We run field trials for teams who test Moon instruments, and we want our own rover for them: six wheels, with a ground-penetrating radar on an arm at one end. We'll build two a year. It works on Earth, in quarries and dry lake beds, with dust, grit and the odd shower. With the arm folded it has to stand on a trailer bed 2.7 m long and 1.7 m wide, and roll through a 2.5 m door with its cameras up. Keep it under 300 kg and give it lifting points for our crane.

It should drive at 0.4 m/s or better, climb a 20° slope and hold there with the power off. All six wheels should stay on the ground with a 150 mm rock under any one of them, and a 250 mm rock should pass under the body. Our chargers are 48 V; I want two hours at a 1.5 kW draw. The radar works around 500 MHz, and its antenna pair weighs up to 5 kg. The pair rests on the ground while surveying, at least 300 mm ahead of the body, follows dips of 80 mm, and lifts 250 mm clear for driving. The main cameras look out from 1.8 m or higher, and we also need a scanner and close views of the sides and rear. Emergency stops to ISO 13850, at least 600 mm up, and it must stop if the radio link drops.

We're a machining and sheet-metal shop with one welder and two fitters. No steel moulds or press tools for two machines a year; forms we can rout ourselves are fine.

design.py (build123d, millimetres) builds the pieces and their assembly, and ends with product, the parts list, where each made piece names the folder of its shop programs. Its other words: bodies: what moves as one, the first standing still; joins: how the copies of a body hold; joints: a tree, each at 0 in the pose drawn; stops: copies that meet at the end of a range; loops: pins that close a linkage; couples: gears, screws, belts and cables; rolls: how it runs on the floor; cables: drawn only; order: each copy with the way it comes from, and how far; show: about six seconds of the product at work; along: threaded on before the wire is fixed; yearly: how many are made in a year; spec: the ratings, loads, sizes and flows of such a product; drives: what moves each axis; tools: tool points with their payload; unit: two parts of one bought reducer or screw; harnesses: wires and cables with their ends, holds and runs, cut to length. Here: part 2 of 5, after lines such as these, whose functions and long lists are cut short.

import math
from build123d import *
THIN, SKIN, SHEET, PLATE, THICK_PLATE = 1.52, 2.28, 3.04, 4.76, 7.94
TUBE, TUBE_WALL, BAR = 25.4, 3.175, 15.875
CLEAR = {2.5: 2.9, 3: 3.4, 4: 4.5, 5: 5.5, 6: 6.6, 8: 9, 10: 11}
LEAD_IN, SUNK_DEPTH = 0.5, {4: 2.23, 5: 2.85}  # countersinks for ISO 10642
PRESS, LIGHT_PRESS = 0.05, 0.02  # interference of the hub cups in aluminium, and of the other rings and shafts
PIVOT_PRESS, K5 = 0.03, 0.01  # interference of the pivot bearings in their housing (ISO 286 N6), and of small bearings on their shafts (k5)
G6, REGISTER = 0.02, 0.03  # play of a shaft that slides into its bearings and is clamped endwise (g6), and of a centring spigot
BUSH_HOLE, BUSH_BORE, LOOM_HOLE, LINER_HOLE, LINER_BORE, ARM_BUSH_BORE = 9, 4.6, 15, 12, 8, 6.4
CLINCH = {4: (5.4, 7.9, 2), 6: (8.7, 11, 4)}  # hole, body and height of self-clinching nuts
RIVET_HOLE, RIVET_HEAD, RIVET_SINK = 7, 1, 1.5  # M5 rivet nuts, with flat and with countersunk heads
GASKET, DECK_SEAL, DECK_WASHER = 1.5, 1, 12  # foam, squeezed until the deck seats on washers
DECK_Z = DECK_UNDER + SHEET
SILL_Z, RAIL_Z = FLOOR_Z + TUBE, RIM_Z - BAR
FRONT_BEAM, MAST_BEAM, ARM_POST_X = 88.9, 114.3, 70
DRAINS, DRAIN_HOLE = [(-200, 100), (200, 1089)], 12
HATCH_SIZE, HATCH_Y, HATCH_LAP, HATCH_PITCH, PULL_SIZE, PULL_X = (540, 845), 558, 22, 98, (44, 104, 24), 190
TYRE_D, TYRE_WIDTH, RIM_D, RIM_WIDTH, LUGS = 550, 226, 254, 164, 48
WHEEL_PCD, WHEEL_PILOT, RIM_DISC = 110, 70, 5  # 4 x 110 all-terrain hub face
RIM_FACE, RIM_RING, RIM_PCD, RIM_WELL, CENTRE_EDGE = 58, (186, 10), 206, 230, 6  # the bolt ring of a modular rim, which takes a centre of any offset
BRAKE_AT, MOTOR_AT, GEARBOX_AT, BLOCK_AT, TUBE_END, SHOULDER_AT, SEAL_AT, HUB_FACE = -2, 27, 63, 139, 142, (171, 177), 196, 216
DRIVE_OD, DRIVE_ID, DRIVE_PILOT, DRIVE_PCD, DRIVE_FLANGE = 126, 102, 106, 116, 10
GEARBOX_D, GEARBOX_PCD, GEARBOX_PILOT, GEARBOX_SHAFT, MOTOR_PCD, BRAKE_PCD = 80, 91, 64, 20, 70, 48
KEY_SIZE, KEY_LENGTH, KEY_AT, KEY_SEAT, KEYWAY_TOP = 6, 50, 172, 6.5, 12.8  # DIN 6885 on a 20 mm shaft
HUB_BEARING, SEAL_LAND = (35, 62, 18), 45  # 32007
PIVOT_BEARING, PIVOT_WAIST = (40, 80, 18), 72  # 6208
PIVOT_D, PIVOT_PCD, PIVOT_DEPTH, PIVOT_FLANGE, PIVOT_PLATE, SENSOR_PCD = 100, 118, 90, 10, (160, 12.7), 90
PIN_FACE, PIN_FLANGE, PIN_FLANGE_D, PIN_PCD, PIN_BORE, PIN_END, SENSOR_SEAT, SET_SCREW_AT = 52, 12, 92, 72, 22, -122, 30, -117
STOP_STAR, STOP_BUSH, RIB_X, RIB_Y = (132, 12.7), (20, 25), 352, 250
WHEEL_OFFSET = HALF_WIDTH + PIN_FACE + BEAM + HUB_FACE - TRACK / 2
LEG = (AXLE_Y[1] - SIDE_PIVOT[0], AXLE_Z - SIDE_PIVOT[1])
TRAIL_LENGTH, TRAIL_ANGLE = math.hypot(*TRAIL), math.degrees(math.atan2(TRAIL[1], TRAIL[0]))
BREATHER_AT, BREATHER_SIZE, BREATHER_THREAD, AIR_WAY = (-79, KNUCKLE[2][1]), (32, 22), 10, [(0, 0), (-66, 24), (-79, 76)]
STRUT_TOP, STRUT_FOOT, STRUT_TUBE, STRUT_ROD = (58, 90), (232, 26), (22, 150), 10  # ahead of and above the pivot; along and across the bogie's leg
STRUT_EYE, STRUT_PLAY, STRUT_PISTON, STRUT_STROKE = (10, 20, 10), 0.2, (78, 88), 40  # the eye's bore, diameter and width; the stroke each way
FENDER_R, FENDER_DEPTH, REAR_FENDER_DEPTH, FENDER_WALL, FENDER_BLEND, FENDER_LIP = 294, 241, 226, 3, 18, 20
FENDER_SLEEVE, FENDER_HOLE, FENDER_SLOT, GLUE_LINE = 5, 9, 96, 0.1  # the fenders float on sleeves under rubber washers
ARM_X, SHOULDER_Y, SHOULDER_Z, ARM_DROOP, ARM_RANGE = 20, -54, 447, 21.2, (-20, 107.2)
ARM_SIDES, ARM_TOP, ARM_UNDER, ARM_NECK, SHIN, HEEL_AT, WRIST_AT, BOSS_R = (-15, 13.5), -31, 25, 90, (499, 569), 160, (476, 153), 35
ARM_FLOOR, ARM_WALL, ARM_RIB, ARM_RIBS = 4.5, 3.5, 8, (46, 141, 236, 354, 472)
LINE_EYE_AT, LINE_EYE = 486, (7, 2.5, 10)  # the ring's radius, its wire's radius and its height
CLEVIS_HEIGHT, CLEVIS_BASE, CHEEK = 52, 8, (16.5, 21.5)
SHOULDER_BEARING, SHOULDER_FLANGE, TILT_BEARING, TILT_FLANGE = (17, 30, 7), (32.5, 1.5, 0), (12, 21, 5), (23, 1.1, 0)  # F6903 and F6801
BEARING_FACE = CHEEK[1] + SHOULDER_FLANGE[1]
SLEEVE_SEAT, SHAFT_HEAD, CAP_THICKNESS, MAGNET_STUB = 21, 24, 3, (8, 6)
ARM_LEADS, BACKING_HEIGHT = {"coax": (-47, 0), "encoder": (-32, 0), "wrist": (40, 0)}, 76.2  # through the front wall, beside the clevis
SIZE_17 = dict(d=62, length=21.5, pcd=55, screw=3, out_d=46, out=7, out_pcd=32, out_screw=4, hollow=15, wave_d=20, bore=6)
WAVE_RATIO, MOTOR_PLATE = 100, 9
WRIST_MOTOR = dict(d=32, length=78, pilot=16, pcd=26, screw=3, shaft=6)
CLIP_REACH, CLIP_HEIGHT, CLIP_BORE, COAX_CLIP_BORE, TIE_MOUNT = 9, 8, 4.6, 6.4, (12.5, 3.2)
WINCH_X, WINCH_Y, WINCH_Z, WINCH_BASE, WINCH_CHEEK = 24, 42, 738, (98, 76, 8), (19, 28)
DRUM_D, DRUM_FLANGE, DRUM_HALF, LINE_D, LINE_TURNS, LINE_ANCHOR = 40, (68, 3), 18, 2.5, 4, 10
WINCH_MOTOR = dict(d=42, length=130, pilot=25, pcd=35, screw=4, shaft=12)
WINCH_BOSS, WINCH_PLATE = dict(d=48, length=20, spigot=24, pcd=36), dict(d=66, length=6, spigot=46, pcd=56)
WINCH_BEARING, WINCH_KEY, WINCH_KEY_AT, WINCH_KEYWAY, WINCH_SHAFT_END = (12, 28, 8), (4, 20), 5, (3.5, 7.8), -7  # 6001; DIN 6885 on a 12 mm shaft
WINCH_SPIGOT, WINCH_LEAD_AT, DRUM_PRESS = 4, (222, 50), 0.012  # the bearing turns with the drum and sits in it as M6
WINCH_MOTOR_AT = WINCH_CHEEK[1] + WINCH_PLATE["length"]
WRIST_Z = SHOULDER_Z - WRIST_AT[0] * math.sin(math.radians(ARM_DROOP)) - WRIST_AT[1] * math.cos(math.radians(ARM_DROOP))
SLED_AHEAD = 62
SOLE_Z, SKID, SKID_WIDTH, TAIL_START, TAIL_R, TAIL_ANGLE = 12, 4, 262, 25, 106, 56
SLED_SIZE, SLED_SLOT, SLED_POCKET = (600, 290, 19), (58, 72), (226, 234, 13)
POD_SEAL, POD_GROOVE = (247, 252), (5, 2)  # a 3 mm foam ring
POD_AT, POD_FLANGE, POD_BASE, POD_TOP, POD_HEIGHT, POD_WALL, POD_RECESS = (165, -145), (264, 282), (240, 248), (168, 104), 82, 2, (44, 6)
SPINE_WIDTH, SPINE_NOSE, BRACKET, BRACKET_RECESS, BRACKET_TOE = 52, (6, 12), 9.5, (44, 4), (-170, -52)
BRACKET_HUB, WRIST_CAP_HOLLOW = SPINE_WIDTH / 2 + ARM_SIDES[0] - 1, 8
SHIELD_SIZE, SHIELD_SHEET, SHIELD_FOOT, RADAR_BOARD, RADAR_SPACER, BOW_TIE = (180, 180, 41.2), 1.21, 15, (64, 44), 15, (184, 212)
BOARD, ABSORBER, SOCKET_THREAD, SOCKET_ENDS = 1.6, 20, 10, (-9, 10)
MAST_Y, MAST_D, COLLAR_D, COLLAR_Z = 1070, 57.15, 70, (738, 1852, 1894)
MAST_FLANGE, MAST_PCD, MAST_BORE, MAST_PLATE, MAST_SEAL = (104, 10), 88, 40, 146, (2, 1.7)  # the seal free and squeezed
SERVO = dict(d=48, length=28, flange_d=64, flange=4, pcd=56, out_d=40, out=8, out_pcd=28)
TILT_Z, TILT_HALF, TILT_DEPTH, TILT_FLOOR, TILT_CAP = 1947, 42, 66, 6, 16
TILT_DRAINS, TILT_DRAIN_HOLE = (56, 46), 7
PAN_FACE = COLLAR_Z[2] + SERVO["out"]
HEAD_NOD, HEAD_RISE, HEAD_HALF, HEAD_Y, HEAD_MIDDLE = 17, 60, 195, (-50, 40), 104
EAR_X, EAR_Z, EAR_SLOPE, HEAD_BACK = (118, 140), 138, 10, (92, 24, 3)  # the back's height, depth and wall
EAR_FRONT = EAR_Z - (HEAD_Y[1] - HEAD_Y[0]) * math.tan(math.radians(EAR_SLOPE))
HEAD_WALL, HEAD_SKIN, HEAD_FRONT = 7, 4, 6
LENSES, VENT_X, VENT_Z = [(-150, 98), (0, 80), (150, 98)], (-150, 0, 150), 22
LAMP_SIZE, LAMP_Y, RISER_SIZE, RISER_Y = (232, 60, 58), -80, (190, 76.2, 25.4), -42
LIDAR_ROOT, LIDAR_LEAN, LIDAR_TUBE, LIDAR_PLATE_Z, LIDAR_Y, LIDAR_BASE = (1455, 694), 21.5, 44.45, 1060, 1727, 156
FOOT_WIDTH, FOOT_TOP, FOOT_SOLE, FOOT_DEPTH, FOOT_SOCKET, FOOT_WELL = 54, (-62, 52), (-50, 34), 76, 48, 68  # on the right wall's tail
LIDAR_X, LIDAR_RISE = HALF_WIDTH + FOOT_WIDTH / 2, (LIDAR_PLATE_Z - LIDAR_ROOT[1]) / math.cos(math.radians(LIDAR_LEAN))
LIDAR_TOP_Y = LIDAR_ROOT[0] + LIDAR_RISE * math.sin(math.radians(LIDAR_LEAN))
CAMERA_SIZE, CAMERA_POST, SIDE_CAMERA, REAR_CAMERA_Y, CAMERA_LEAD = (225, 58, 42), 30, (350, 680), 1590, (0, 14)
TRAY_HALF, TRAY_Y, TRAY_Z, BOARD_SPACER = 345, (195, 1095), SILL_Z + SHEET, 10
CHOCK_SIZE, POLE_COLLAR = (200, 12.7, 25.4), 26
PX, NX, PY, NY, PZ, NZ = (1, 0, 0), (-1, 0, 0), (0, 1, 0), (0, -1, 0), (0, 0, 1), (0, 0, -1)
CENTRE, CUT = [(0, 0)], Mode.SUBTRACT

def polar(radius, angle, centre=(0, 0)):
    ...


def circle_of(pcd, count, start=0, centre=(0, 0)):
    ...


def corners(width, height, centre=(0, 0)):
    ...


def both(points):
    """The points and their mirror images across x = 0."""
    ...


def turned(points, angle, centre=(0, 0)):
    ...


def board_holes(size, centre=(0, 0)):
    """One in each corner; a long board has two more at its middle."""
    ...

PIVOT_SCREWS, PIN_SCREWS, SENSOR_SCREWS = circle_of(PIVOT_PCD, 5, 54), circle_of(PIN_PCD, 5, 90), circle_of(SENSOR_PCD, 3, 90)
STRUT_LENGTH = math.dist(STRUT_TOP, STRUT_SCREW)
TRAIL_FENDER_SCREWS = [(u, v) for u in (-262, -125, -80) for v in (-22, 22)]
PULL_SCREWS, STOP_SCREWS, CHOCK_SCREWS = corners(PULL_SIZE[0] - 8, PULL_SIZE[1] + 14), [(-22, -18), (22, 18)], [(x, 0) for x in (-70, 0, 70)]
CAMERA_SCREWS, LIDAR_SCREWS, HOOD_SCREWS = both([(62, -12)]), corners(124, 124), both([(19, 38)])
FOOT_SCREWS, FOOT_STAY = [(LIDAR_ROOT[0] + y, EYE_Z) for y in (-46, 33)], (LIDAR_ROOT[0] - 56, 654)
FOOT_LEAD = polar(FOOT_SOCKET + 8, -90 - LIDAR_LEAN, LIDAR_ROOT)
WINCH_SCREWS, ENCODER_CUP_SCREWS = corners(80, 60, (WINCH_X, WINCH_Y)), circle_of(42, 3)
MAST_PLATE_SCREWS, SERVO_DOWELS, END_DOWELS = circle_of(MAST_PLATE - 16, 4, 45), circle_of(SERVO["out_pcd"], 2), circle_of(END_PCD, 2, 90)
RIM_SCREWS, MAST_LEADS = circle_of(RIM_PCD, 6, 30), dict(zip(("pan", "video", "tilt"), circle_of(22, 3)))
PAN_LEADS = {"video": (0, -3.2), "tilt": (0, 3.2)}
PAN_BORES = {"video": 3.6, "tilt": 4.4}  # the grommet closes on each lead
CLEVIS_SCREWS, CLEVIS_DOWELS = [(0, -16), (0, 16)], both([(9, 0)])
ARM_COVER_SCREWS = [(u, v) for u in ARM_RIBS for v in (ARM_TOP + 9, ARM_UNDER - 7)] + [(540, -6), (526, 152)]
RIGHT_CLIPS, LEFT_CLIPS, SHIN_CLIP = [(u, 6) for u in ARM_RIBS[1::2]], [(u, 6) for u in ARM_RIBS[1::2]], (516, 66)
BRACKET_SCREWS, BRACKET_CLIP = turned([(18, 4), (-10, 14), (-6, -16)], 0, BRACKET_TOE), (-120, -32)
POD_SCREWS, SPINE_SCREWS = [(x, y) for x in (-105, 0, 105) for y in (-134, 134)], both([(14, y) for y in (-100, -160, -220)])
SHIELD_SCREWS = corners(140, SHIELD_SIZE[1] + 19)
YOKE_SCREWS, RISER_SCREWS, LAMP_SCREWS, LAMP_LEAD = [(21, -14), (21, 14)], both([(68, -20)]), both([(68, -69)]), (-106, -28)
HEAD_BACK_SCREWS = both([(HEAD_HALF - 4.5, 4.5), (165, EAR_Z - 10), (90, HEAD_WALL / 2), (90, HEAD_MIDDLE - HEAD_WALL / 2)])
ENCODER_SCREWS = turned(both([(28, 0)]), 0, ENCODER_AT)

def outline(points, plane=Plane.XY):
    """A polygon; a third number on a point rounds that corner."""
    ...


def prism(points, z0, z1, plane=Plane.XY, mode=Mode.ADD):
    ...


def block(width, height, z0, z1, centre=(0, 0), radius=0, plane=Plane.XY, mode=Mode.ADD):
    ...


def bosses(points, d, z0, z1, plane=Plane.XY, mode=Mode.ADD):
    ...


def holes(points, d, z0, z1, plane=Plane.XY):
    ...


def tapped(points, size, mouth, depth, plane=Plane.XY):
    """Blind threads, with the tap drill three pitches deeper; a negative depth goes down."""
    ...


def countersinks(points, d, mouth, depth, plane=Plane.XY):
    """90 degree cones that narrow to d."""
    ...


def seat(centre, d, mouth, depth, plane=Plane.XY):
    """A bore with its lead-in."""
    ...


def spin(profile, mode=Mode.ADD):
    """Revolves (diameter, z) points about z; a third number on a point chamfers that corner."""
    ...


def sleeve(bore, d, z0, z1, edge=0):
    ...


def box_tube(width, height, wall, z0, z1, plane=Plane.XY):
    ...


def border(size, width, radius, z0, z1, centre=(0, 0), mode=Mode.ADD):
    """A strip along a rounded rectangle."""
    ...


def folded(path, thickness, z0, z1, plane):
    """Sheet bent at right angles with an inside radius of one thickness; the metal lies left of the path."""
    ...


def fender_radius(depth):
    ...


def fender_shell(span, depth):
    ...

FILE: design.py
def make_right_rear_fender():
    with BuildPart() as part:
        fender_shell(0, REAR_FENDER_DEPTH)
        holes(CENTRE, DRIVE_OD + 4, 0, FENDER_WALL)
        holes(turned(TRAIL_FENDER_SCREWS, TRAIL_ANGLE), FENDER_HOLE, 0, FENDER_WALL)
    return part.part


def make_left_rear_fender():
    with BuildPart() as part:
        add(make_right_rear_fender())
        mirror(about=Plane.YZ, mode=Mode.REPLACE)
    return part.part


def fender_lip(span, depth):
    for radius, mode in ((fender_radius(depth), Mode.ADD), (fender_radius(depth) - FENDER_LIP, CUT)):
        bosses(both([(span / 2, 0)]) if span else CENTRE, 2 * radius, 0, FENDER_WALL, mode=mode)
        if span:
            block(span, 2 * radius, 0, FENDER_WALL, mode=mode)
    split(bisect_by=Plane.XZ, keep=Keep.BOTTOM)


def make_long_lip():
    with BuildPart() as part:
        fender_lip(2 * LEG[0], FENDER_DEPTH)
    return part.part


def make_rear_lip():
    with BuildPart() as part:
        fender_lip(0, REAR_FENDER_DEPTH)
    return part.part


# Wheel drive

def make_motor_tube():
    with BuildPart() as part:
        spin([(DRIVE_ID, -4, 0.5), (DRIVE_PILOT, -4, 0.5), (DRIVE_PILOT, 0), (DRIVE_OD, 0, 0.5), (DRIVE_OD, TUBE_END, 0.5), (DRIVE_ID, TUBE_END, 0.7)])
        tapped(circle_of(DRIVE_PCD, 6), 5, 0, 12)
        tapped(circle_of(DRIVE_PCD, 6), 5, TUBE_END, -12)
    return part.part


def make_bearing_block():
    d, nose, flange = HUB_BEARING[1] - PRESS, SEAL_AT + 8, TUBE_END + DRIVE_FLANGE
    with BuildPart() as part:
        spin([(GEARBOX_PILOT, BLOCK_AT, 0.5), (DRIVE_ID - 0.05, BLOCK_AT, 0.5), (DRIVE_ID - 0.05, TUBE_END), (DRIVE_OD, TUBE_END, 0.5), (DRIVE_OD, flange, 1),
              (78, flange), (78, nose, 1), (d, nose, 1), (d, SHOULDER_AT[1]), (56, SHOULDER_AT[1]), (56, SHOULDER_AT[0]), (d, SHOULDER_AT[0]), (d, flange), (GEARBOX_PILOT, flange - 1)])
        holes(circle_of(DRIVE_PCD, 6), CLEAR[5], TUBE_END, flange)
        holes(circle_of(GEARBOX_PCD, 4, 45), 5, BLOCK_AT, flange)
    return part.part


def make_hub():
    d, _, width = HUB_BEARING
    start, cone, back = TUBE_END + 1, SHOULDER_AT[0] - width, HUB_FACE - DRIVE_FLANGE
    with BuildPart() as part:
        spin([(GEARBOX_SHAFT, start, 0.5), (d, start, 1.2), (d, cone - 1), (d - 2.4, cone - 1), (d - 2.4, cone + 2), (d + LIGHT_PRESS, cone + 2), (d + LIGHT_PRESS, SHOULDER_AT[1] + width),
              (SEAL_LAND, SHOULDER_AT[1] + width, 1), (SEAL_LAND, back), (132, back, 0.5), (132, HUB_FACE, 0.5), (WHEEL_PILOT - 0.1, HUB_FACE), (WHEEL_PILOT - 0.1, HUB_FACE + RIM_DISC, 1),
              (GEARBOX_SHAFT, HUB_FACE + RIM_DISC, 0.5)])
        block(KEYWAY_TOP, KEY_SIZE, start, HUB_FACE + RIM_DISC, (KEYWAY_TOP / 2, 0), mode=CUT)
        holes(circle_of(WHEEL_PCD, 4, 45), 10, back, HUB_FACE)
        holes(circle_of(DRIVE_PCD, 6), 9, back, HUB_FACE)  # a driver reaches the bearing block's screws through these
    return part.part


def make_wheel_centre():  # dished outward over the drive
    face, edge = WHEEL_OFFSET, RIM_FACE + CENTRE_EDGE
    with BuildPart() as part:
        spin([(WHEEL_PILOT, face, 0.5), (140, face), (180, RIM_FACE), (RIM_WELL - 0.2, RIM_FACE, 0.5), (RIM_WELL - 0.2, edge, 0.5), (186, edge),
              (146, face + RIM_DISC), (WHEEL_PILOT, face + RIM_DISC, 0.5)])
        holes(circle_of(WHEEL_PCD, 4, 45), CLEAR[10], face, face + RIM_DISC)
        holes(RIM_SCREWS, CLEAR[8], RIM_FACE, edge)
    return part.part


# Arm

def make_shoulder_clevis():
    (inner, outer), reach = CHEEK, -SHOULDER_Y
    with BuildPart() as part:
        block(2 * outer, CLEVIS_HEIGHT, 0, reach)
        bosses([(0, reach)], CLEVIS_HEIGHT, -outer, outer, Plane.YZ)
        block(2 * inner, CLEVIS_HEIGHT, CLEVIS_BASE, 2 * reach, mode=CUT)
        for side in (-1, 1):
            seat((0, reach), SHOULDER_BEARING[1] - LIGHT_PRESS, side * outer, side * (inner - outer), Plane.YZ)
        holes(turned(ENCODER_CUP_SCREWS, 90, (0, reach)), 3, -outer, -inner, Plane.YZ)
        holes(CLEVIS_SCREWS, CLEAR[8], 0, CLEVIS_BASE)
        holes(CLEVIS_DOWELS, 6, 0, CLEVIS_BASE)
    return part.part


def make_backing_plate():  # welded between two posts behind the clevis
    with BuildPart() as part:
        block(2 * ARM_POST_X - TUBE, BACKING_HEIGHT, -BAR, 0)
        holes(ARM_LEADS.values(), LINER_HOLE, -BAR, 0)
        holes(CLEVIS_SCREWS, 8, -BAR, 0)
        holes(CLEVIS_DOWELS, 6, -BAR, 0)
    return part.part


def make_shoulder_shaft():
    d, left, right, (stub, length) = SHOULDER_BEARING[0] - G6, -BEARING_FACE, BEARING_FACE - 0.5, MAGNET_STUB
    head = left - CAP_THICKNESS
    with BuildPart() as part:
        spin([(0, head - length), (stub - REGISTER, head - length, 0.5), (stub - REGISTER, head), (SHAFT_HEAD, head, 1), (SHAFT_HEAD, left), (d, left), (d, right, 0.7), (0, right)])
        tapped(CENTRE, 6, right, -12)
    return part.part


def make_shaft_cap():
    with BuildPart() as part:
        sleeve(CLEAR[6], SHAFT_HEAD, 0, CAP_THICKNESS, 0.4)
    return part.part


def make_link_sleeve():  # pressed into the arm: the spacer between the bearings
    bore, _, width = SHOULDER_BEARING
    with BuildPart() as part:
        sleeve(bore + 0.05, SLEEVE_SEAT + PRESS, width - BEARING_FACE, BEARING_FACE - width, 0.3)
    return part.part


def arm_outline(z0, z1):
    """One dog-leg: the long leg, the knee, the shin, and a heel that hooks back to the wrist."""
    (back, front), heel = SHIN, (SHIN[1] - WRIST_AT[0], HEEL_AT - WRIST_AT[1])
    sole = polar(BOSS_R, math.degrees(math.atan2(heel[1], heel[0]) + math.acos(BOSS_R / math.hypot(*heel))), WRIST_AT)
    instep = WRIST_AT[1] - BOSS_R
    prism([(0, -ARM_UNDER), (20, -ARM_UNDER, 100), (ARM_NECK, ARM_TOP, 100), (front, ARM_TOP, 60), (front, HEEL_AT, 45), sole, (WRIST_AT[0], instep),
           (back, instep, 14), (back, ARM_UNDER, 35), (0, ARM_UNDER)], z0, z1)
    bosses(CENTRE, 2 * ARM_UNDER, z0, z1)
    bosses([WRIST_AT], 2 * BOSS_R, z0, z1)


def make_arm():
    left, right = ARM_SIDES
    floor = left + ARM_FLOOR
    with BuildPart() as part:
        arm_outline(left, right)
        seat((0, 0), SLEEVE_SEAT, right, left - right)
        for start, end in zip(ARM_RIBS, ARM_RIBS[1:]):
            top = ARM_TOP + ARM_WALL * (2 if start < ARM_NECK else 1)
            block(end - start - ARM_RIB, ARM_UNDER - ARM_WALL - top, floor, right, ((start + end) / 2, (ARM_UNDER - ARM_WALL + top) / 2), 8, mode=CUT)
        for side in (-1, 1):
            block(52, 56, floor, right, (sum(SHIN) / 2, SHIN_CLIP[1] + side * (56 + ARM_RIB) / 2), 12, mode=CUT)
        seat(WRIST_AT, SIZE_17["d"] + REGISTER, right, floor - right)
        holes([WRIST_AT], SIZE_17["out_d"] + 1, left, right)
        holes(circle_of(SIZE_17["pcd"], 6, 0, WRIST_AT), SIZE_17["screw"], left, floor)
        tapped(ARM_COVER_SCREWS + RIGHT_CLIPS + [SHIN_CLIP], 3, right, -8)
        tapped(LEFT_CLIPS + [SHIN_CLIP], 3, left, 7)
        tapped([(LINE_EYE_AT, 0)], 6, -ARM_TOP, -14, Plane.XZ)
    return part.part


def make_arm_cover():
    with BuildPart() as part:
        arm_outline(0, THIN)
        holes(CENTRE, SLEEVE_SEAT + 0.6, 0, THIN)
        holes(ARM_COVER_SCREWS + RIGHT_CLIPS + [SHIN_CLIP], CLEAR[3] + 0.2, 0, THIN)
        holes([WRIST_AT], SIZE_17["d"] + 0.8, 0, THIN)
    return part.part


def make_wrist_motor_plate():  # centred in the same bore as the reducer
    screws = circle_of(WRIST_MOTOR["pcd"], 4, 45)
    with BuildPart() as part:
        sleeve(WRIST_MOTOR["pilot"], SIZE_17["d"], 0, MOTOR_PLATE, 0.5)
        holes(circle_of(SIZE_17["pcd"], 6), CLEAR[SIZE_17["screw"]], 0, MOTOR_PLATE)
        holes(screws, CLEAR[3], 0, MOTOR_PLATE)
        holes(screws, 6.2, 0, 3.5)
    return part.part


def make_wrist_bracket():
    toe, toe_r = BRACKET_TOE, 30
    way = math.degrees(math.atan2(toe[1], toe[0]))
    lean = 90 - math.degrees(math.asin((BOSS_R - toe_r) / math.hypot(*toe)))
    with BuildPart() as part:
        prism([polar(BOSS_R, way - lean), polar(toe_r, way - lean, toe), polar(toe_r, way + lean, toe), polar(BOSS_R, way + lean)], -BRACKET, 0)
        bosses(CENTRE, 2 * BOSS_R, -BRACKET, 0)
        bosses([toe], 2 * toe_r, -BRACKET, 0)
        bosses(CENTRE, SIZE_17["d"], 0, BRACKET_HUB)
        seat((0, 0), SIZE_17["out_d"] + 0.04, BRACKET_HUB, -1.5)
        holes(circle_of(SIZE_17["out_pcd"], 6), CLEAR[4], -BRACKET, BRACKET_HUB)
        seat((0, 0), BRACKET_RECESS[0], -BRACKET, BRACKET_RECESS[1])
        holes(BRACKET_SCREWS, CLEAR[5], -BRACKET, 0)
        holes([BRACKET_CLIP], 3, -BRACKET, 0)
    return part.part


def make_wrist_cap():
    spigot, depth, d = BRACKET_RECESS[0] + 0.08, BRACKET_RECESS[1] - 0.2, 2 * BOSS_R - 4
    with BuildPart() as part:
        spin([(0, WRIST_CAP_HOLLOW - depth), (40.4, WRIST_CAP_HOLLOW - depth), (40.4, -depth), (spigot, -depth, 0.3), (spigot, 0), (d, 0, 0.5), (d, 9, 2), (44, 9), (44, 7), (0, 7)])
    return part.part


# Winch

def make_winch_frame():
    (length, width, base), (inner, outer), axis = WINCH_BASE, WINCH_CHEEK, (0, WINCH_Z - DECK_Z)
    with BuildPart() as part:
        block(length, width, 0, base, radius=6)
        for side, flange in ((-1, WINCH_BOSS), (1, WINCH_PLATE)):
            block(outer - inner, width, 0, axis[1], (side * (inner + outer) / 2, 0))
            bosses([axis], width, side * inner, side * outer, Plane.YZ)
            seat(axis, flange["spigot"], side * outer, side * (inner - outer), Plane.YZ)
            holes(circle_of(flange["pcd"], 4, 45, axis), 4, side * inner, side * outer, Plane.YZ)
        holes(turned(WINCH_SCREWS, 0, (-WINCH_X, -WINCH_Y)), CLEAR[6], 0, base)
    return part.part


def make_winch_drum():
    (flange, wall), (_, ring, width), bore = DRUM_FLANGE, WINCH_BEARING, WINCH_MOTOR["shaft"]
    seat_d, floor = ring - DRUM_PRESS, width - DRUM_HALF
    with BuildPart() as part:
        spin([(seat_d, -DRUM_HALF, 0.5), (flange, -DRUM_HALF, 0.5), (flange, wall - DRUM_HALF), (DRUM_D, wall - DRUM_HALF), (DRUM_D, DRUM_HALF - wall), (flange, DRUM_HALF - wall),
              (flange, DRUM_HALF, 0.5), (bore, DRUM_HALF, 0.5), (bore, floor + 1), (ring - 4, floor + 1), (ring - 4, floor), (seat_d, floor)])
        block(WINCH_KEYWAY[1], WINCH_KEY[0], floor, DRUM_HALF, (WINCH_KEYWAY[1] / 2, 0), mode=CUT)
        tapped([(0, LINE_ANCHOR)], 4, -DRUM_D / 2, 9, Plane.YZ)
    return part.part


def make_winch_axle():
    d, spigot, face, stub = WINCH_BOSS["d"], WINCH_BOSS["spigot"] - REGISTER, -WINCH_CHEEK[1], WINCH_BEARING[0] - G6
    end, tip = face - WINCH_BOSS["length"], WINCH_BEARING[2] - DRUM_HALF
    screws = circle_of(WINCH_BOSS["pcd"], 4, 45)
    with BuildPart() as part:
        spin([(0, end), (d, end, 1.5), (d, face, 0.5), (spigot, face), (spigot, face + 2 * WINCH_SPIGOT, 0.5), (16, face + 2 * WINCH_SPIGOT), (16, -DRUM_HALF), (stub, -DRUM_HALF), (stub, tip, 0.5), (0, tip)])
        holes(screws, CLEAR[4], end, face)
        holes(screws, 7.8, end, end + 3)
    return part.part


def make_winch_motor_plate():
    d, spigot, face, bore = WINCH_PLATE["d"], WINCH_PLATE["spigot"] - REGISTER, WINCH_CHEEK[1], WINCH_MOTOR["pilot"]
    nose, screws = face - WINCH_SPIGOT, circle_of(WINCH_MOTOR["pcd"], 4, 45)
    with BuildPart() as part:
        spin([(bore, nose, 0.3), (spigot, nose, 0.5), (spigot, face), (d, face, 0.5), (d, WINCH_MOTOR_AT, 0.5), (bore, WINCH_MOTOR_AT, 0.5)])
        holes(circle_of(WINCH_PLATE["pcd"], 4, 45) + screws, CLEAR[4], nose, WINCH_MOTOR_AT)
        holes(screws, 7.8, nose, face)
    return part.part


# Antenna

def make_spine():
    axis, edge = WRIST_Z - SOLE_Z - SKID - SLED_SIZE[2], -SLED_SIZE[1] - 0.3
    with BuildPart() as part:
        prism([(-SLED_SLOT[1], 0), (-SLED_SLOT[1], 74, 20), (-190, 74, 130), (-264, 7, 20), (edge - SPINE_NOSE[0], 7, 6), (edge - SPINE_NOSE[0], -SPINE_NOSE[1]), (edge, -SPINE_NOSE[1]), (edge, 0)],
              -SPINE_WIDTH / 2, SPINE_WIDTH / 2, Plane.YZ)
        tapped(turned(BRACKET_SCREWS, 0, (SLED_AHEAD, axis)), 5, -SPINE_WIDTH / 2, 18, Plane.YZ)
        tapped(SPINE_SCREWS, 5, 0, 13)
    return part.part


def make_sled():
    width, length, height = SLED_SIZE
    with BuildPart() as part:
        block(width, length, 0, height, (0, -length / 2), 6)
        block(SLED_SLOT[0], 2 * SLED_SLOT[1], 0, height, radius=8, mode=CUT)
        for pod in both([POD_AT]):
            block(*SLED_POCKET[:2], height - SLED_POCKET[2], height, pod, 8, mode=CUT)
            border(POD_SEAL, POD_GROOVE[0], 8, height - POD_GROOVE[1], height, pod, CUT)
            holes(turned(POD_SCREWS, 0, pod), 4, 0, height)
            holes(turned(SHIELD_SCREWS, 0, pod), 2.5, 0, height)
        holes(SPINE_SCREWS, CLEAR[5], 0, height)
        countersinks(SPINE_SCREWS, CLEAR[5], 0, SUNK_DEPTH[5])
    return part.part


def make_cover_gasket():
    with BuildPart() as part:
        border(POD_SEAL, POD_GROOVE[0] - 1, 8, 0, 3)
    return part.part


def make_skid():
    centre = (TAIL_START, TAIL_R + SKID)
    with BuildPart() as part:
        block(SKID_WIDTH, SLED_SIZE[1] - 2 + TAIL_START, 0, SKID, (0, (TAIL_START - SLED_SIZE[1] + 2) / 2))
        revolve(part.faces().sort_by(Axis.Y)[-1], Axis((0, *centre), PX), TAIL_ANGLE)
        holes(turned(POD_SCREWS, 0, (0, POD_AT[1])), CLEAR[4], 0, SKID)
        countersinks(turned(POD_SCREWS, 0, (0, POD_AT[1])), CLEAR[4], 0, SUNK_DEPTH[4])
    return part.part


def pod_body(inset=0):
    """The hump of an antenna cover with its socket recess; inset gives the room inside."""
    slopes = [(base - top) / 2 / POD_HEIGHT for base, top in zip(POD_BASE, POD_TOP)]
    (recess, deep), top = POD_RECESS, POD_HEIGHT - inset
    with BuildPart() as body:
        for z in (0, top):
            with BuildSketch(Plane.XY.offset(z)):
                Rectangle(*[base - 2 * slope * z - 2 * inset * math.hypot(1, slope) for base, slope in zip(POD_BASE, slopes)])
        loft(ruled=True)
        fillet([edge for edge in body.edges() if edge.center().Z > 1], 12 - inset)
        for z, side in ((top - deep, recess - deep + inset), (top + 1, recess + 1 + inset)):
            with BuildSketch(Plane.XY.offset(z)):
                RectangleRounded(side, side, 6)
        loft(ruled=True, mode=CUT)
        fillet(body.faces().sort_by(Axis.Z)[-1].inner_wires()[0].edges(), 5 - inset)
    return body.part


def make_antenna_cover():
    with BuildPart() as part:
        block(*POD_FLANGE, 0, POD_WALL)
        add(pod_body())
        add(pod_body(POD_WALL), mode=CUT)
        holes(POD_SCREWS, 5.2, 0, POD_WALL)
        holes(CENTRE, SOCKET_THREAD + 0.5, 0, POD_HEIGHT)
    return part.part


def make_shield():
    x, y, top, t = SHIELD_SIZE[0] / 2, SHIELD_SIZE[1] / 2, SHIELD_SIZE[2], SHIELD_SHEET
    relief = 2 * t + 0.5
    with BuildPart() as part:
        folded([(y + SHIELD_FOOT, t), (y, t), (y, top), (-y, top), (-y, t), (-y - SHIELD_FOOT, t)], t, relief - x, x - relief, Plane.YZ)
        folded([(x, 2), (x, top), (-x, top), (-x, 2)], t, relief - y, y - relief, Plane.XZ)
        holes(SHIELD_SCREWS, CLEAR[2.5] + 0.4, 0, t)
        holes(board_holes(RADAR_BOARD), CLEAR[3], top - t, top)
        holes(CENTRE, 16, top - t, top)
    return part.part


def make_absorber():
    with BuildPart() as part:
        block(SHIELD_SIZE[0] - 4, SHIELD_SIZE[1] - 4, 0, ABSORBER, radius=4)
        holes(CENTRE, 24, 0, ABSORBER)
    return part.part


# Camera mast

def make_mast_foot():
    top, (d, flange) = COLLAR_Z[0] - RAIL_Z, MAST_FLANGE
    with BuildPart() as part:
        spin([(MAST_BORE + 6, 0, 0.5), (d, 0, 0.5), (d, flange, 0.5), (COLLAR_D, flange), (COLLAR_D, top, 1.5), (MAST_D + 0.15, top, 1), (MAST_D + 0.15, 6), (MAST_BORE + 6, 6, 2)])
        holes(circle_of(MAST_PCD, 6), CLEAR[8], 0, flange)
    return part.part


def make_mast_seal():  # stretched over the foot's collar
    with BuildPart() as part:
        sleeve(COLLAR_D - 1, MAST_PLATE, 0, MAST_SEAL[0])
        holes(MAST_PLATE_SCREWS, CLEAR[4], 0, MAST_SEAL[0])
    return part.part


def make_mast_plate():  # covers the foot's screws
    with BuildPart() as part:
        sleeve(COLLAR_D + 2, MAST_PLATE, 0, SKIN)
        holes(MAST_PLATE_SCREWS, CLEAR[4], 0, SKIN)
    return part.part


def make_mast():
    with BuildPart() as part:
        sleeve(MAST_D - 2 * TUBE_WALL, MAST_D, 0, COLLAR_Z[1] - RAIL_Z - 6)
    return part.part

def make_mast_cap():
    top, spigot = COLLAR_Z[2] - COLLAR_Z[1], MAST_D - 2 * TUBE_WALL - 0.2
    with BuildPart() as part:
        spin([(43, -40, 0.5), (spigot, -40, 1), (spigot, 0), (COLLAR_D, 0, 1.5), (COLLAR_D, top, 0.5), (SERVO["d"] + 0.04, top, 0.5), (SERVO["d"] + 0.04, 8), (43, 8)])
        tapped(circle_of(SERVO["pcd"], 4, 45), 3, top, -8)
    return part.part


def make_tilt_housing():
    bottom, top, half = PAN_FACE - TILT_Z, 28, TILT_DEPTH / 2
    with BuildPart() as part:
        prism([(-half, bottom), (half, bottom), (half, top, 10), (-half, top, 10)], -TILT_HALF, TILT_HALF, Plane.YZ)
        block(2 * TILT_HALF - 16, TILT_DEPTH - 8, bottom + TILT_FLOOR, top, radius=10, mode=CUT)
        block(14, 2 * TILT_DEPTH, 10, top, mode=CUT)  # the head's cable swings here
        seat((0, 0), SERVO["d"] + 0.04, TILT_HALF, -20, Plane.YZ)
        seat((0, 0), TILT_BEARING[1] - LIGHT_PRESS, -TILT_HALF, 20, Plane.YZ)
        tapped(circle_of(SERVO["pcd"], 4, 45), 3, TILT_HALF, -5, Plane.YZ)
        holes(circle_of(SERVO["out_pcd"], 4, 45), CLEAR[3], bottom, bottom + TILT_FLOOR)
        holes(SERVO_DOWELS, 3, bottom, bottom + TILT_FLOOR)
        holes(CENTRE, LOOM_HOLE, bottom, bottom + TILT_FLOOR)
        holes(corners(*TILT_DRAINS), TILT_DRAIN_HOLE, bottom, bottom + TILT_FLOOR)  # rain runs out at the lowest corner, clear of the pan servo
    return part.part


def make_tilt_pin():
    bore, face, tip = TILT_BEARING[0] + K5, TILT_FLANGE[1], TILT_FLANGE[1] - TILT_BEARING[2]
    with BuildPart() as part:
        spin([(0, tip), (bore, tip, 0.5), (bore, face), (14.5, face), (14.5, 2), (37, 2, 0.5), (37, SERVO["out"], 0.5), (0, SERVO["out"])])
        holes(circle_of(SERVO["out_pcd"], 4, 45), 3, 2, SERVO["out"])
    return part.part


def make_tilt_cap():
    with BuildPart() as part:
        spin([(0, 0), (46, 0, 0.5), (46, TILT_CAP, 3), (0, TILT_CAP)])
        holes(circle_of(SERVO["out_pcd"], 4, 45), CLEAR[3], 0, TILT_CAP)
    return part.part


def make_yoke_cheek():
    top, half = HEAD_RISE, 24
    with BuildPart() as part:
        folded([(30, top), (0, top), (0, 0)], SHEET, -half, half, Plane.XZ)
        bosses(CENTRE, 2 * half, 0, SHEET, Plane.YZ)
        holes(circle_of(SERVO["out_pcd"], 4, 45), CLEAR[3], 0, SHEET, Plane.YZ)
        holes(SERVO_DOWELS, 3, 0, SHEET, Plane.YZ)
        holes(YOKE_SCREWS, CLEAR[4] + 0.3, top - SHEET, top)
    return part.part


def mirrored(half):
    return half + [(-x, z, r) for x, z, r in half[::-1]]


def head_outline():
    return mirrored([(HEAD_HALF, 0, 4), (HEAD_HALF, EAR_Z, 6), (EAR_X[1], EAR_Z, 6), (EAR_X[0], HEAD_MIDDLE, 10)])


def head_room():
    side, top = HEAD_HALF - HEAD_SKIN, round(EAR_FRONT) - 5
    return mirrored([(side, HEAD_WALL, 10), (side, top, 10), (EAR_X[1] - 7, top, 10), (EAR_X[0] + 2, HEAD_MIDDLE - HEAD_WALL, 14)])


def make_head_housing():
    face, back, front = -HEAD_Y[0], -HEAD_Y[1], Plane.XZ
    with BuildPart() as part:
        prism(head_outline(), back, face, front)
        prism([(HEAD_Y[0], EAR_FRONT), (HEAD_Y[1], EAR_Z), (HEAD_Y[0], EAR_Z)], -HEAD_HALF, HEAD_HALF, Plane.YZ, CUT)
        ledge, (left, right) = 34, (-114, -46)
        prism([(-HEAD_HALF, 0, 4), (HEAD_HALF, 0, 4), (HEAD_HALF, ledge, 4), (right, ledge, 10), (right, 60), (left, 60), (left, ledge, 10), (-HEAD_HALF, ledge, 4)], face, face + 8, front)
        block(right - left, 66, face, face + 17, ((left + right) / 2, 60), 4, front)
        bosses([(0, 56)], 18, face, face + 8, front)
        prism(head_room(), back, face - HEAD_FRONT, front, CUT)
        holes(LENSES, 17, 0, face, front)
        holes(LENSES, 22.2, face - 3, face, front)
        holes([p for lens in LENSES for p in circle_of(32, 2, 45, lens)], 3, 0, face, front)
        for x in VENT_X:
            block(24, 10, 0, face + 8, (x, VENT_Z), 4.9, front, CUT)
        tapped(HEAD_BACK_SCREWS, 3, back, 8, front)
        holes(both([(TILT_HALF + SERVO["out"] + x, y) for x, y in YOKE_SCREWS]), 4, 0, HEAD_WALL)
        holes(CENTRE, BUSH_HOLE, 0, HEAD_WALL)
        holes(ENCODER_SCREWS, CLEAR[4], 0, HEAD_WALL)
        holes(RISER_SCREWS, 4, HEAD_MIDDLE - HEAD_WALL, HEAD_MIDDLE)
        holes([LAMP_LEAD], BUSH_HOLE, HEAD_MIDDLE - HEAD_WALL, HEAD_MIDDLE)
    return part.part


def make_head_back():
    height, depth, wall = HEAD_BACK
    with BuildPart() as part:
        prism(head_outline(), -wall, 0)
        block(2 * HEAD_HALF, height, -depth, 0, (0, height / 2), 4)
        block(2 * (HEAD_HALF - HEAD_SKIN), height - HEAD_WALL - HEAD_SKIN, wall - depth, 0, (0, (height + HEAD_WALL - HEAD_SKIN) / 2), 10, mode=CUT)
        holes(HEAD_BACK_SCREWS, CLEAR[3], -depth, 0)
    return part.part


def make_lamp_riser():
    length, width, height = RISER_SIZE
    with BuildPart() as part:
        box_tube(width, height, TUBE_WALL, -length / 2, length / 2, Plane.YZ)
        holes([(x, y - RISER_Y) for x, y in RISER_SCREWS + LAMP_SCREWS], CLEAR[4], -height, height)
        for screws, side in ((RISER_SCREWS, 1), (LAMP_SCREWS, -1)):  # each head passes one wall and bears on the other
            holes([(x, y - RISER_Y) for x, y in screws], 7.5, 0, side * height)
    return part.part


def make_camera_post():
    with BuildPart() as part:
        sleeve(CLEAR[5], 15, 0, CAMERA_POST, 0.5)
    return part.part


# Lidar mast

def make_lidar_foot():  # z runs up the pole, which is bonded in with epoxy
    half = FOOT_WIDTH / 2
    on_wall = lambda points: turned([(y - LIDAR_ROOT[0], z - LIDAR_ROOT[1]) for y, z in points], LIDAR_LEAN)
    front, rear = turned([(y, 0) for y in FOOT_TOP], LIDAR_LEAN)
    with BuildPart() as part:
        prism([(FOOT_SOLE[0], -FOOT_DEPTH, 6), (FOOT_SOLE[1], -FOOT_DEPTH, 6), (*rear, 4), (*front, 6)], -half, half, Plane.YZ)
        holes(CENTRE, LIDAR_TUBE + 0.15, -FOOT_SOCKET, rear[1])
        holes(CENTRE, LIDAR_TUBE - 2 * TUBE_WALL, -FOOT_WELL, 0)
        holes(on_wall(FOOT_SCREWS), CLEAR[8], -half, half, Plane.YZ)
        holes(on_wall([FOOT_LEAD]), 13, -half, 0, Plane.YZ)
        tapped(on_wall([FOOT_STAY]), 6, -half, 16, Plane.YZ)
    return part.part


def make_lidar_mast():
    with BuildPart() as part:
        sleeve(LIDAR_TUBE - 2 * TUBE_WALL, LIDAR_TUBE, -FOOT_SOCKET, LIDAR_RISE + 20)
        split(bisect_by=Plane(Pos(0, 0, LIDAR_RISE) * Rot(LIDAR_LEAN, 0, 0)), keep=Keep.BOTTOM)
    return part.part


def make_lidar_plate():
    middle, half = LIDAR_Y - LIDAR_TOP_Y, LIDAR_BASE / 2
    edge = [(34, -34, 25), (half, middle - half, 20), (half, middle + half, 12)]
    with BuildPart() as part:
        prism(edge + [(-x, y, r) for x, y, r in edge[::-1]], 0, THICK_PLATE)
        holes(CENTRE, 32, 0, THICK_PLATE)
        holes(turned(LIDAR_SCREWS, 0, (0, middle)), CLEAR[5], 0, THICK_PLATE)
        holes(HOOD_SCREWS, CLEAR[3], 0, THICK_PLATE)
    return part.part


def make_lidar_hood():
    end = LIDAR_Y - LIDAR_TOP_Y - LIDAR_BASE / 2 - 0.5
    with BuildPart() as part:
        prism([(-25, -25, 24), (25, -25, 24), (25, end), (-25, end)], 0, 24)
        fillet([edge for edge in part.edges().group_by(Axis.Z)[-1] if edge.center().Y < end - 1], 10)
        prism([(-13, -17, 12), (13, -17, 12), (13, end), (-13, end)], 0, 21.5, mode=CUT)
        holes(HOOD_SCREWS, 2.3, 0, 11)
    return part.part


# Standard parts. Every screw in metal is set with medium-strength thread locker

SCREWS = {"Cap screw": ("ISO4762", {3: (5.5, 3, 2.5), 4: (7, 4, 3), 5: (8.5, 5, 4), 6: (10, 6, 5), 8: (13, 8, 6)}),
          "Button screw": ("ISO7380", {2.5: (4.7, 1.4, 1.5), 3: (5.7, 1.65, 2), 4: (7.6, 2.2, 2.5), 5: (9.5, 2.75, 3), 6: (10.5, 3.3, 4), 8: (14, 4.4, 5)}),
          "Countersunk screw": ("ISO10642", {4: (8.96, 2.48, 2.5), 5: (11.2, 3.1, 3)}),
          "Tapping screw": ("TAPPING", {2.9: (5.5, 2.4, 2)}),
          "Wheel bolt": ("ISO4017", {10: (16, 6.4, 0)})}


def hexagon(across, z0, z1, mode=Mode.ADD):
    prism(circle_of(across / math.cos(math.pi / 6), 6), z0, z1, mode=mode)


def make_screw(kind, size, length):
    d, height, key = SCREWS[kind][1][size]
    shank = [(0, -length), (size, -length, 0.1 * size)]
    with BuildPart() as part:
        if kind == "Countersunk screw":
            spin(shank + [(size, -height), (d, 0), (0, 0)])
            hexagon(key, -0.7 * height, 0, CUT)
        elif kind == "Wheel bolt":
            spin(shank + [(size, 0), (0, 0)])
            hexagon(d, 0, height)
        else:
            crown = [(d, height, 0.1 * size)] if kind == "Cap screw" else [(d, 0.15 * height), (0.85 * d, 0.55 * height), (0.5 * d, height)]
            spin(shank + [(size, 0), (d, 0), *crown, (0, height)])
            hexagon(key, 0.4 * height, height, CUT)
    return part.part


def make_inner_ring(bearing):
    bore, d, width = bearing
    with BuildPart() as part:
        sleeve(bore, bore + 0.32 * (d - bore), 0, width, 0.1 * width)
    return part.part


def make_outer_ring(bearing, flange=None):
    bore, d, width = bearing
    seal, land = bore + 0.32 * (d - bore) + 0.1, d - 0.32 * (d - bore)
    with BuildPart() as part:
        spin([(seal, 0.3), (land, 0.3), (land, 0), (d, 0, 0.06 * width), (d, width, 0.06 * width), (land, width), (land, width - 0.3), (seal, width - 0.3)])
        if flange:
            sleeve(land, flange[0], flange[2], flange[1])
    return part.part


def make_hub_bearing_cup():
    with BuildPart() as part:
        spin([(52, 0), (HUB_BEARING[1], 0, 1), (HUB_BEARING[1], 14), (59, 14)])
    return part.part


def make_hub_bearing_cone():
    bore, _, width = HUB_BEARING
    with BuildPart() as part:  # with its rollers and cage
        spin([(bore, 0, 0.5), (42, 0), (42, 1), (52.42, 1), (58.92, 14), (48, 16.5), (48, width), (bore, width, 1)])
    return part.part


def make_hub_seal():
    with BuildPart() as part:
        spin([(58, 0), (62, 0, 0.5), (62, 8), (45, 8), (45, 2), (48, 2), (48, 6), (58, 6)])
    return part.part


def lock_nut(thread, d, height):
    spin([(thread, 0), (d, 0, 0.5), (d, height - 2), (d - 8, height), (thread, height)])
    for spot in circle_of(d, 4):
        block(5, 5, 0, height, spot, mode=CUT)


def make_hub_nut():
    with BuildPart() as part:
        lock_nut(HUB_BEARING[0], 52, 8)
    return part.part


def make_pivot_nut():
    with BuildPart() as part:
        lock_nut(PIVOT_BEARING[0], 58, 9)
    return part.part


def key_shape(mode, width=KEY_SIZE):
    block(width, KEY_LENGTH, KEY_SEAT, KEY_SEAT + KEY_SIZE, (0, KEY_AT), KEY_SIZE / 2 - 0.1, Plane.YZ, mode)


def make_hub_key():
    with BuildPart() as part:
        key_shape(Mode.ADD)
    return part.part


def make_hub_plug():
    with BuildPart() as part:
        spin([(0, 0), (16, 0), (16, -9), (GEARBOX_SHAFT + 0.09, -9, 0.7), (GEARBOX_SHAFT + 0.09, 0), (32, 0), (32, 2.5, 1.5), (0, 2.5)])
    return part.part


def make_dowel(d, length):
    with BuildPart() as part:
        sleeve(0, d, 0, length, 0.1 * d)
    return part.part


def make_set_screw():
    with BuildPart() as part:
        spin([(0, -6), (4, -6, 0.45), (4, 0), (0, 0)])
        hexagon(2, -2.3, 0, CUT)
    return part.part


def make_deck_washer():
    with BuildPart() as part:
        sleeve(6.4, DECK_WASHER, 0, DECK_SEAL)
    return part.part


def make_stop_bush():
    with BuildPart() as part:
        sleeve(8.2, STOP_BUSH[0], 0, STOP_BUSH[1], 0.5)
    return part.part


def make_bush(hole, bore, grip):
    with BuildPart() as part:
        spin([(bore, -grip), (hole, -grip, 0.5), (hole, 0), (hole + 3, 0), (hole + 3, 1.5, 0.6), (bore, 1.5)])
    return part.part


def make_deck_gland():
    with BuildPart() as part:
        spin([(BUSH_BORE, -6), (BUSH_HOLE, -6, 0.5), (BUSH_HOLE, 0), (44, 0), (44, 4, 1), (24, 6), (20, 12, 2), (BUSH_BORE, 12)])
    return part.part


def make_mast_bush():  # it opens to take leads that have their plugs on; the slits are left out
    with BuildPart() as part:
        spin([(0, -8), (MAST_BORE, -8, 1), (MAST_BORE, 0), (MAST_BORE + 8, 0), (MAST_BORE + 8, 2, 0.6), (0, 2)])
        holes(MAST_LEADS.values(), BUSH_BORE, -8, 2)
    return part.part


def make_loom_bush():
    with BuildPart() as part:
        add(make_bush(LOOM_HOLE + 2 * PRESS, 0, TILT_FLOOR))
        for name, spot in PAN_LEADS.items():
            holes([spot], PAN_BORES[name], -6, 2)
    return part.part


def make_breather():  # its membrane and air slots lie under the cap
    d, height = BREATHER_SIZE
    with BuildPart() as part:
        spin([(4, -12), (BREATHER_THREAD, -12, 0.8), (BREATHER_THREAD, 5), (d, 5, 0.5), (d, height, 3), (0, height), (0, 12), (4, 12)])
        hexagon(21, 0, 5)
        holes(CENTRE, 4, 0, 5)
    return part.part


def strut_eye(z):
    bore, d, width = STRUT_EYE
    bosses([(0, z)], d, -width / 2, width / 2, Plane.YZ)
    holes([(0, z)], bore, -d, d, Plane.YZ)


def make_strut_tube():
    (d, length), neck, (bottom, gland) = STRUT_TUBE, STRUT_EYE[2] - 1, (STRUT_PISTON[0] - STRUT_STROKE, STRUT_PISTON[1] + STRUT_STROKE)
    with BuildPart() as part:
        spin([(0, 6), (neck, 6), (neck, 16), (d, 16, 2), (d, length, 2), (STRUT_ROD + 0.1, length), (STRUT_ROD + 0.1, gland), (d - 3, gland), (d - 3, bottom), (0, bottom)])
        strut_eye(0)
    return part.part


def make_strut_rod():
    piston, (crown, skirt), end = STRUT_TUBE[0] - 3.1, STRUT_PISTON, STRUT_LENGTH - 16
    with BuildPart() as part:
        spin([(0, crown), (piston, crown), (piston, skirt), (STRUT_ROD, skirt), (STRUT_ROD, end), (STRUT_ROD - 1, end + 1), (STRUT_ROD - 1, end + 10), (0, end + 10)])
        strut_eye(STRUT_LENGTH)
    return part.part


def make_radar_socket():  # its O-ring lies in a groove under the hexagon
    with BuildPart() as part:
        hexagon(16, 0, 3)
        bosses(CENTRE, SOCKET_THREAD, SOCKET_ENDS[0], 0)
        bosses(CENTRE, 6.35, 0, SOCKET_ENDS[1])  # SMA
    return part.part


def make_drain_valve():
    with BuildPart() as part:
        spin([(4, -SHEET - 1), (DRAIN_HOLE + 2, -SHEET - 1, 0.5), (DRAIN_HOLE + 2, -SHEET), (DRAIN_HOLE, -SHEET), (DRAIN_HOLE, 0), (18, 0), (18, 2), (9, 2), (3, 10), (0.5, 10), (4, 2)])
    return part.part


def make_hatch_pull():
    width, length, depth = PULL_SIZE
    with BuildPart() as part:
        block(width + 12, length + 26, 0, 2, radius=6)
        block(width, length, -depth, 0, radius=6)
        block(width - 4, length - 4, 2 - depth, -1, radius=4, mode=CUT)
        block(width - 18, length - 4, -1, 2, (7, 0), 4, mode=CUT)  # fingers hook under the lip that is left
        holes(PULL_SCREWS, CLEAR[3], 0, 2)
    return part.part


def make_pole_boot():
    with BuildPart() as part:
        spin([(0, 0), (POLE_COLLAR + 4, 0), (POLE_COLLAR + 4, 25, 2), (0, 25)])
        block(20, 56, 0, 18)
        holes(CENTRE, POLE_COLLAR - 0.4, 0, 22)
        block(16, 56, 0, 16, mode=CUT)
    return part.part


def make_fender_washer():
    with BuildPart() as part:
        sleeve(7.2, 15, 0, 2.5)
    return part.part


def make_fender_sleeve():
    with BuildPart() as part:
        spin([(5.3, 0), (7, 0, 0.2), (7, FENDER_SLEEVE), (15, FENDER_SLEEVE), (15, FENDER_SLEEVE + 1), (5.3, FENDER_SLEEVE + 1)])
    return part.part


def make_clip(bore):
    with BuildPart() as part:
        block(7, 13, 0, 1.5, (0, 3), 1)
        block(7, 3, 0, CLIP_HEIGHT, (0, CLIP_REACH))
        bosses([(CLIP_REACH, CLIP_HEIGHT)], bore + 2.4, -3.5, 3.5, Plane.YZ)
        holes([(CLIP_REACH, CLIP_HEIGHT)], bore, -4, 4, Plane.YZ)
        holes(CENTRE, CLEAR[3], 0, 2)
    return part.part


def make_tie_mount():
    side, height = TIE_MOUNT
    with BuildPart() as part:
        block(side, side, 0, 1, radius=1)
        block(8, 5, 0, height)
        block(4, side, 1, height - 0.9, mode=CUT)
    return part.part


def make_lifting_eye():
    with BuildPart() as part:
        spin([(0, -13), (8, -13, 0.8), (8, 0), (20, 0), (20, 3), (12, 7), (0, 7)])
        with Locations(Pos(0, 0, 18) * Rot(0, 90, 0)):
            Torus(14, 4)
    return part.part


def make_clinch_nut(size):
    hole, d, height = CLINCH[size]
    with BuildPart() as part:
        spin([(size, -0.9), (hole, -0.9), (hole, 0), (d, 0), (d, height), (size, height)])
    return part.part


def make_rivet_nut():  # its neck is drawn before it folds
    with BuildPart() as part:
        spin([(0, -20.5), (RIVET_HOLE, -20.5, 0.5), (RIVET_HOLE, 0), (10, 0), (10, RIVET_HEAD), (5.6, RIVET_HEAD), (5.6, -9), (5, -9), (5, -19), (0, -19)])
    return part.part


def make_sunk_rivet_nut():  # its neck is drawn before it folds
    with BuildPart() as part:
        spin([(0, -20.5), (RIVET_HOLE, -20.5, 0.5), (RIVET_HOLE, -RIVET_SINK), (RIVET_HOLE + 2 * RIVET_SINK, 0), (5.6, 0), (5.6, -9), (5, -9), (5, -19), (0, -19)])
    return part.part


def make_panel_nut(thread, across):
    with BuildPart() as part:
        hexagon(across, 0, 5)
        holes(CENTRE, thread, 0, 5)
    return part.part


def make_board_standoff():
    with BuildPart() as part:
        hexagon(5.5, 0, BOARD_SPACER)
        bosses(CENTRE, 3, -6, 0)
        holes(CENTRE, 3, BOARD_SPACER - 6, BOARD_SPACER)
    return part.part


def make_radar_spacer():
    with BuildPart() as part:
        hexagon(5.5, 0, RADAR_SPACER)
        holes(CENTRE, 3, 0, RADAR_SPACER)
    return part.part


# Wheels and their drives

def make_tyre():
    r, bead, half, seat_half, tread = TYRE_D / 2, RIM_D / 2, TYRE_WIDTH / 2, RIM_WIDTH / 2, 7
    with BuildPart() as part:
        side = [(bead, seat_half), (bead + 15, seat_half), (bead + 42, half + 1, 50), (r - 16, half - 2, 34)]
        inside = [(bead, seat_half - 10), (bead + 18, seat_half - 8), (bead + 44, half - 6, 45), (r - 23, half - 9, 27)]
        flip = lambda points: [(p[0], -p[1], *p[2:]) for p in points]
        revolve(outline(side + [(r - tread + 2, 0, 500)] + flip(side)[::-1] + flip(inside) + [(r - tread - 6, 0)] + inside[::-1], Plane.XZ), Axis.Z)
        with BuildPart(mode=Mode.PRIVATE) as lug:
            section = [(r - tread - 4, 4), (r, 4), (r - 2, 50), (r - 8, 84), (r - 24, half - 5), (r - 52, half), (r - 52, half - 5), (r - 30, half - 15), (r - 18, 76)]
            revolve(outline(section, Plane.XZ), Axis.Z, 0.72 * 360 / LUGS)
        with Locations(*[Rot(0, 0, 360 * k / LUGS) * Rot(flipped, 0, 0) for k in range(LUGS) for flipped in (0, 180)]):
            add(lug.part)
    return part.part


def make_rim():
    half, (bore, ring) = RIM_WIDTH / 2, RIM_RING
    with BuildPart() as part:
        spin([(bore, RIM_FACE), (bore, RIM_FACE - ring), (RIM_WELL, RIM_FACE - ring), (RIM_WELL, -20), (RIM_D - 7, -45), (RIM_D - 7, -half - 4, 3), (RIM_D + 28, -half - 4, 1), (RIM_D + 28, -half),
              (RIM_D, -half), (RIM_D, -43), (RIM_D - 17, -18), (RIM_D - 17, 48), (RIM_D, 62), (RIM_D, half), (RIM_D + 28, half), (RIM_D + 28, half + 4, 1), (RIM_D - 7, half + 4, 3),
              (RIM_D - 7, 66), (RIM_WELL, 64, 1), (RIM_WELL, RIM_FACE)])
        holes(RIM_SCREWS, 8, RIM_FACE - ring, RIM_FACE)
        bosses([(120, 0)], 7, 63, 95)  # valve
    return part.part


def make_gearbox_case():
    with BuildPart() as part:
        spin([(40, GEARBOX_AT), (GEARBOX_D, GEARBOX_AT, 1), (GEARBOX_D, BLOCK_AT - 8), (100, BLOCK_AT - 8), (100, BLOCK_AT), (GEARBOX_PILOT - 0.04, BLOCK_AT),
              (GEARBOX_PILOT - 0.04, TUBE_END, 0.5), (25.1, TUBE_END), (25.1, 122), (62.1, 122), (62.1, 78), (20.1, 78), (20.1, GEARBOX_AT + 3), (40, GEARBOX_AT + 3)])
        holes(circle_of(GEARBOX_PCD, 4, 45), CLEAR[5], BLOCK_AT - 8, BLOCK_AT)
        holes(circle_of(MOTOR_PCD, 4, 45), 4, GEARBOX_AT, GEARBOX_AT + 12)
    return part.part


def make_gearbox_carrier():
    with BuildPart() as part:
        spin([(20.1, 78.05), (62, 78.05), (62, 121.95), (25, 121.95), (25, TUBE_END), (GEARBOX_SHAFT - 0.03, TUBE_END), (GEARBOX_SHAFT - 0.03, 200, 1), (0, 200), (0, 92), (20.1, 92)])
        key_shape(CUT, KEY_SIZE - LIGHT_PRESS)
    return part.part


def d_shaft(d, z0, z1, mode=Mode.ADD):
    """A shaft or bore with one flat."""
    with BuildSketch(Plane.XY.offset(z0)) as sketch:
        Circle(d / 2)
        with Locations((d - 0.5, 0)):
            Rectangle(d, d, mode=CUT)
    extrude(sketch.sketch, z1 - z0, dir=PZ, mode=mode)


def make_gearbox_sun():
    with BuildPart() as part:
        sleeve(0, 20, GEARBOX_AT + 4, 91.95)
        d_shaft(8, GEARBOX_AT, 84, CUT)
    return part.part


def make_wheel_motor_stator():
    with BuildPart() as part:
        spin([(8.1, MOTOR_AT), (GEARBOX_D, MOTOR_AT, 1), (GEARBOX_D, GEARBOX_AT, 1), (39.96, GEARBOX_AT), (39.96, GEARBOX_AT + 2, 0.5), (8.1, GEARBOX_AT + 2),
              (8.1, GEARBOX_AT - 7), (45, GEARBOX_AT - 7), (45, MOTOR_AT + 12), (8.1, MOTOR_AT + 12)])
        holes(circle_of(MOTOR_PCD, 4, 45), CLEAR[4], MOTOR_AT, GEARBOX_AT)
        holes(circle_of(BRAKE_PCD, 3, 60), 3, MOTOR_AT, MOTOR_AT + 11)
    return part.part


def make_wheel_motor_rotor():
    with BuildPart() as part:
        d_shaft(8, BRAKE_AT - 7, 83)
        sleeve(0, 8, MOTOR_AT, GEARBOX_AT + 2)
        sleeve(0, 44, MOTOR_AT + 12.05, GEARBOX_AT - 7.05)
    return part.part


def make_wheel_brake_body():
    with BuildPart() as part:
        sleeve(15, 56, BRAKE_AT, MOTOR_AT - 5, 0.5)
        bosses(circle_of(BRAKE_PCD, 3, 60), 5.5, BRAKE_AT, MOTOR_AT)
        holes(circle_of(BRAKE_PCD, 3, 60), 3.2, BRAKE_AT, MOTOR_AT)
    return part.part


def make_wheel_brake_disc():
    with BuildPart() as part:
        spin([(0, MOTOR_AT - 10), (14, MOTOR_AT - 10), (14, MOTOR_AT - 4.95), (40.5, MOTOR_AT - 4.95), (40.5, MOTOR_AT - 0.05), (0, MOTOR_AT - 0.05)])
        d_shaft(8, BRAKE_AT, MOTOR_AT, CUT)
    return part.part


def make_wheel_encoder():
    with BuildPart() as part:
        spin([(0, BRAKE_AT - 12), (36, BRAKE_AT - 12, 1), (36, BRAKE_AT - 2), (56, BRAKE_AT - 2), (56, BRAKE_AT), (14.1, BRAKE_AT), (14.1, BRAKE_AT - 9), (0, BRAKE_AT - 9)])
        holes(circle_of(BRAKE_PCD, 3, 60), CLEAR[3], BRAKE_AT - 2, BRAKE_AT)
    return part.part


def make_wheel_encoder_magnet():
    with BuildPart() as part:
        sleeve(0, 14, BRAKE_AT - 8.5, BRAKE_AT - 0.5)
        d_shaft(8, BRAKE_AT - 7, BRAKE_AT, CUT)
    return part.part


def make_angle_sensor():
    face = -PIVOT_DEPTH
    with BuildPart() as part:
        spin([(72, face), (PIVOT_D - 1, face), (PIVOT_D - 1, face - 3), (78, face - 3), (78, SET_SCREW_AT + 4, 2), (44.1, SET_SCREW_AT + 4), (44.1, face - 15), (72, face - 15)])
        holes(SENSOR_SCREWS, CLEAR[4], face - 3, face)
    return part.part


def make_angle_sensor_ring():
    with BuildPart() as part:
        sleeve(SENSOR_SEAT, 44, SET_SCREW_AT - 4, -PIVOT_DEPTH - 15, 0.5)
        holes([(0, SET_SCREW_AT)], 4, 0, -23, Plane.XZ)
    return part.part


# Arm, winch and mast drives

def make_reducer_case(size):
    with BuildPart() as part:
        spin([(size["out_d"] + 0.1, 0), (size["d"], 0, 0.5), (size["d"], size["length"], 0.5), (size["wave_d"] + 0.1, size["length"]),
              (size["wave_d"] + 0.1, size["length"] / 3), (size["out_d"] + 0.1, size["length"] / 3)])
        holes(circle_of(size["pcd"], 6), CLEAR[size["screw"]], 0, size["length"])
    return part.part


def make_reducer_output(size):
    with BuildPart() as part:
        sleeve(size["hollow"], size["out_d"], -size["out"], size["length"] / 3 - 0.05, 0.4)
        holes(circle_of(size["out_pcd"], 6), size["out_screw"], -size["out"], 2.2 * size["out_screw"] - size["out"])
        holes(CENTRE, 20, -size["out"], 3 - size["out"])
    return part.part


def make_wave_generator(size):
    with BuildPart() as part:
        sleeve(0, size["wave_d"], size["length"] / 3, size["length"] - 0.5)
        d_shaft(size["bore"], size["length"] - 13, size["length"], CUT)
    return part.part


def make_gearmotor(d, length, pilot, pcd, screw, shaft):
    """Planetary head, motor, brake and encoder in a row."""
    with BuildPart() as part:
        spin([(shaft + 0.1, -2), (pilot - REGISTER, -2, 0.3), (pilot - REGISTER, 0), (d, 0, 0.5), (d, 0.3 * length), (d - 1, 0.3 * length + 0.5), (d, 0.3 * length + 1),
              (d, 0.78 * length), (d - 1, 0.78 * length + 0.5), (d, 0.78 * length + 1), (d, length, 1.5), (0, length), (0, 12), (shaft + 0.1, 12)])
        holes(circle_of(pcd, 4, 45), screw, 0, 7)
    return part.part
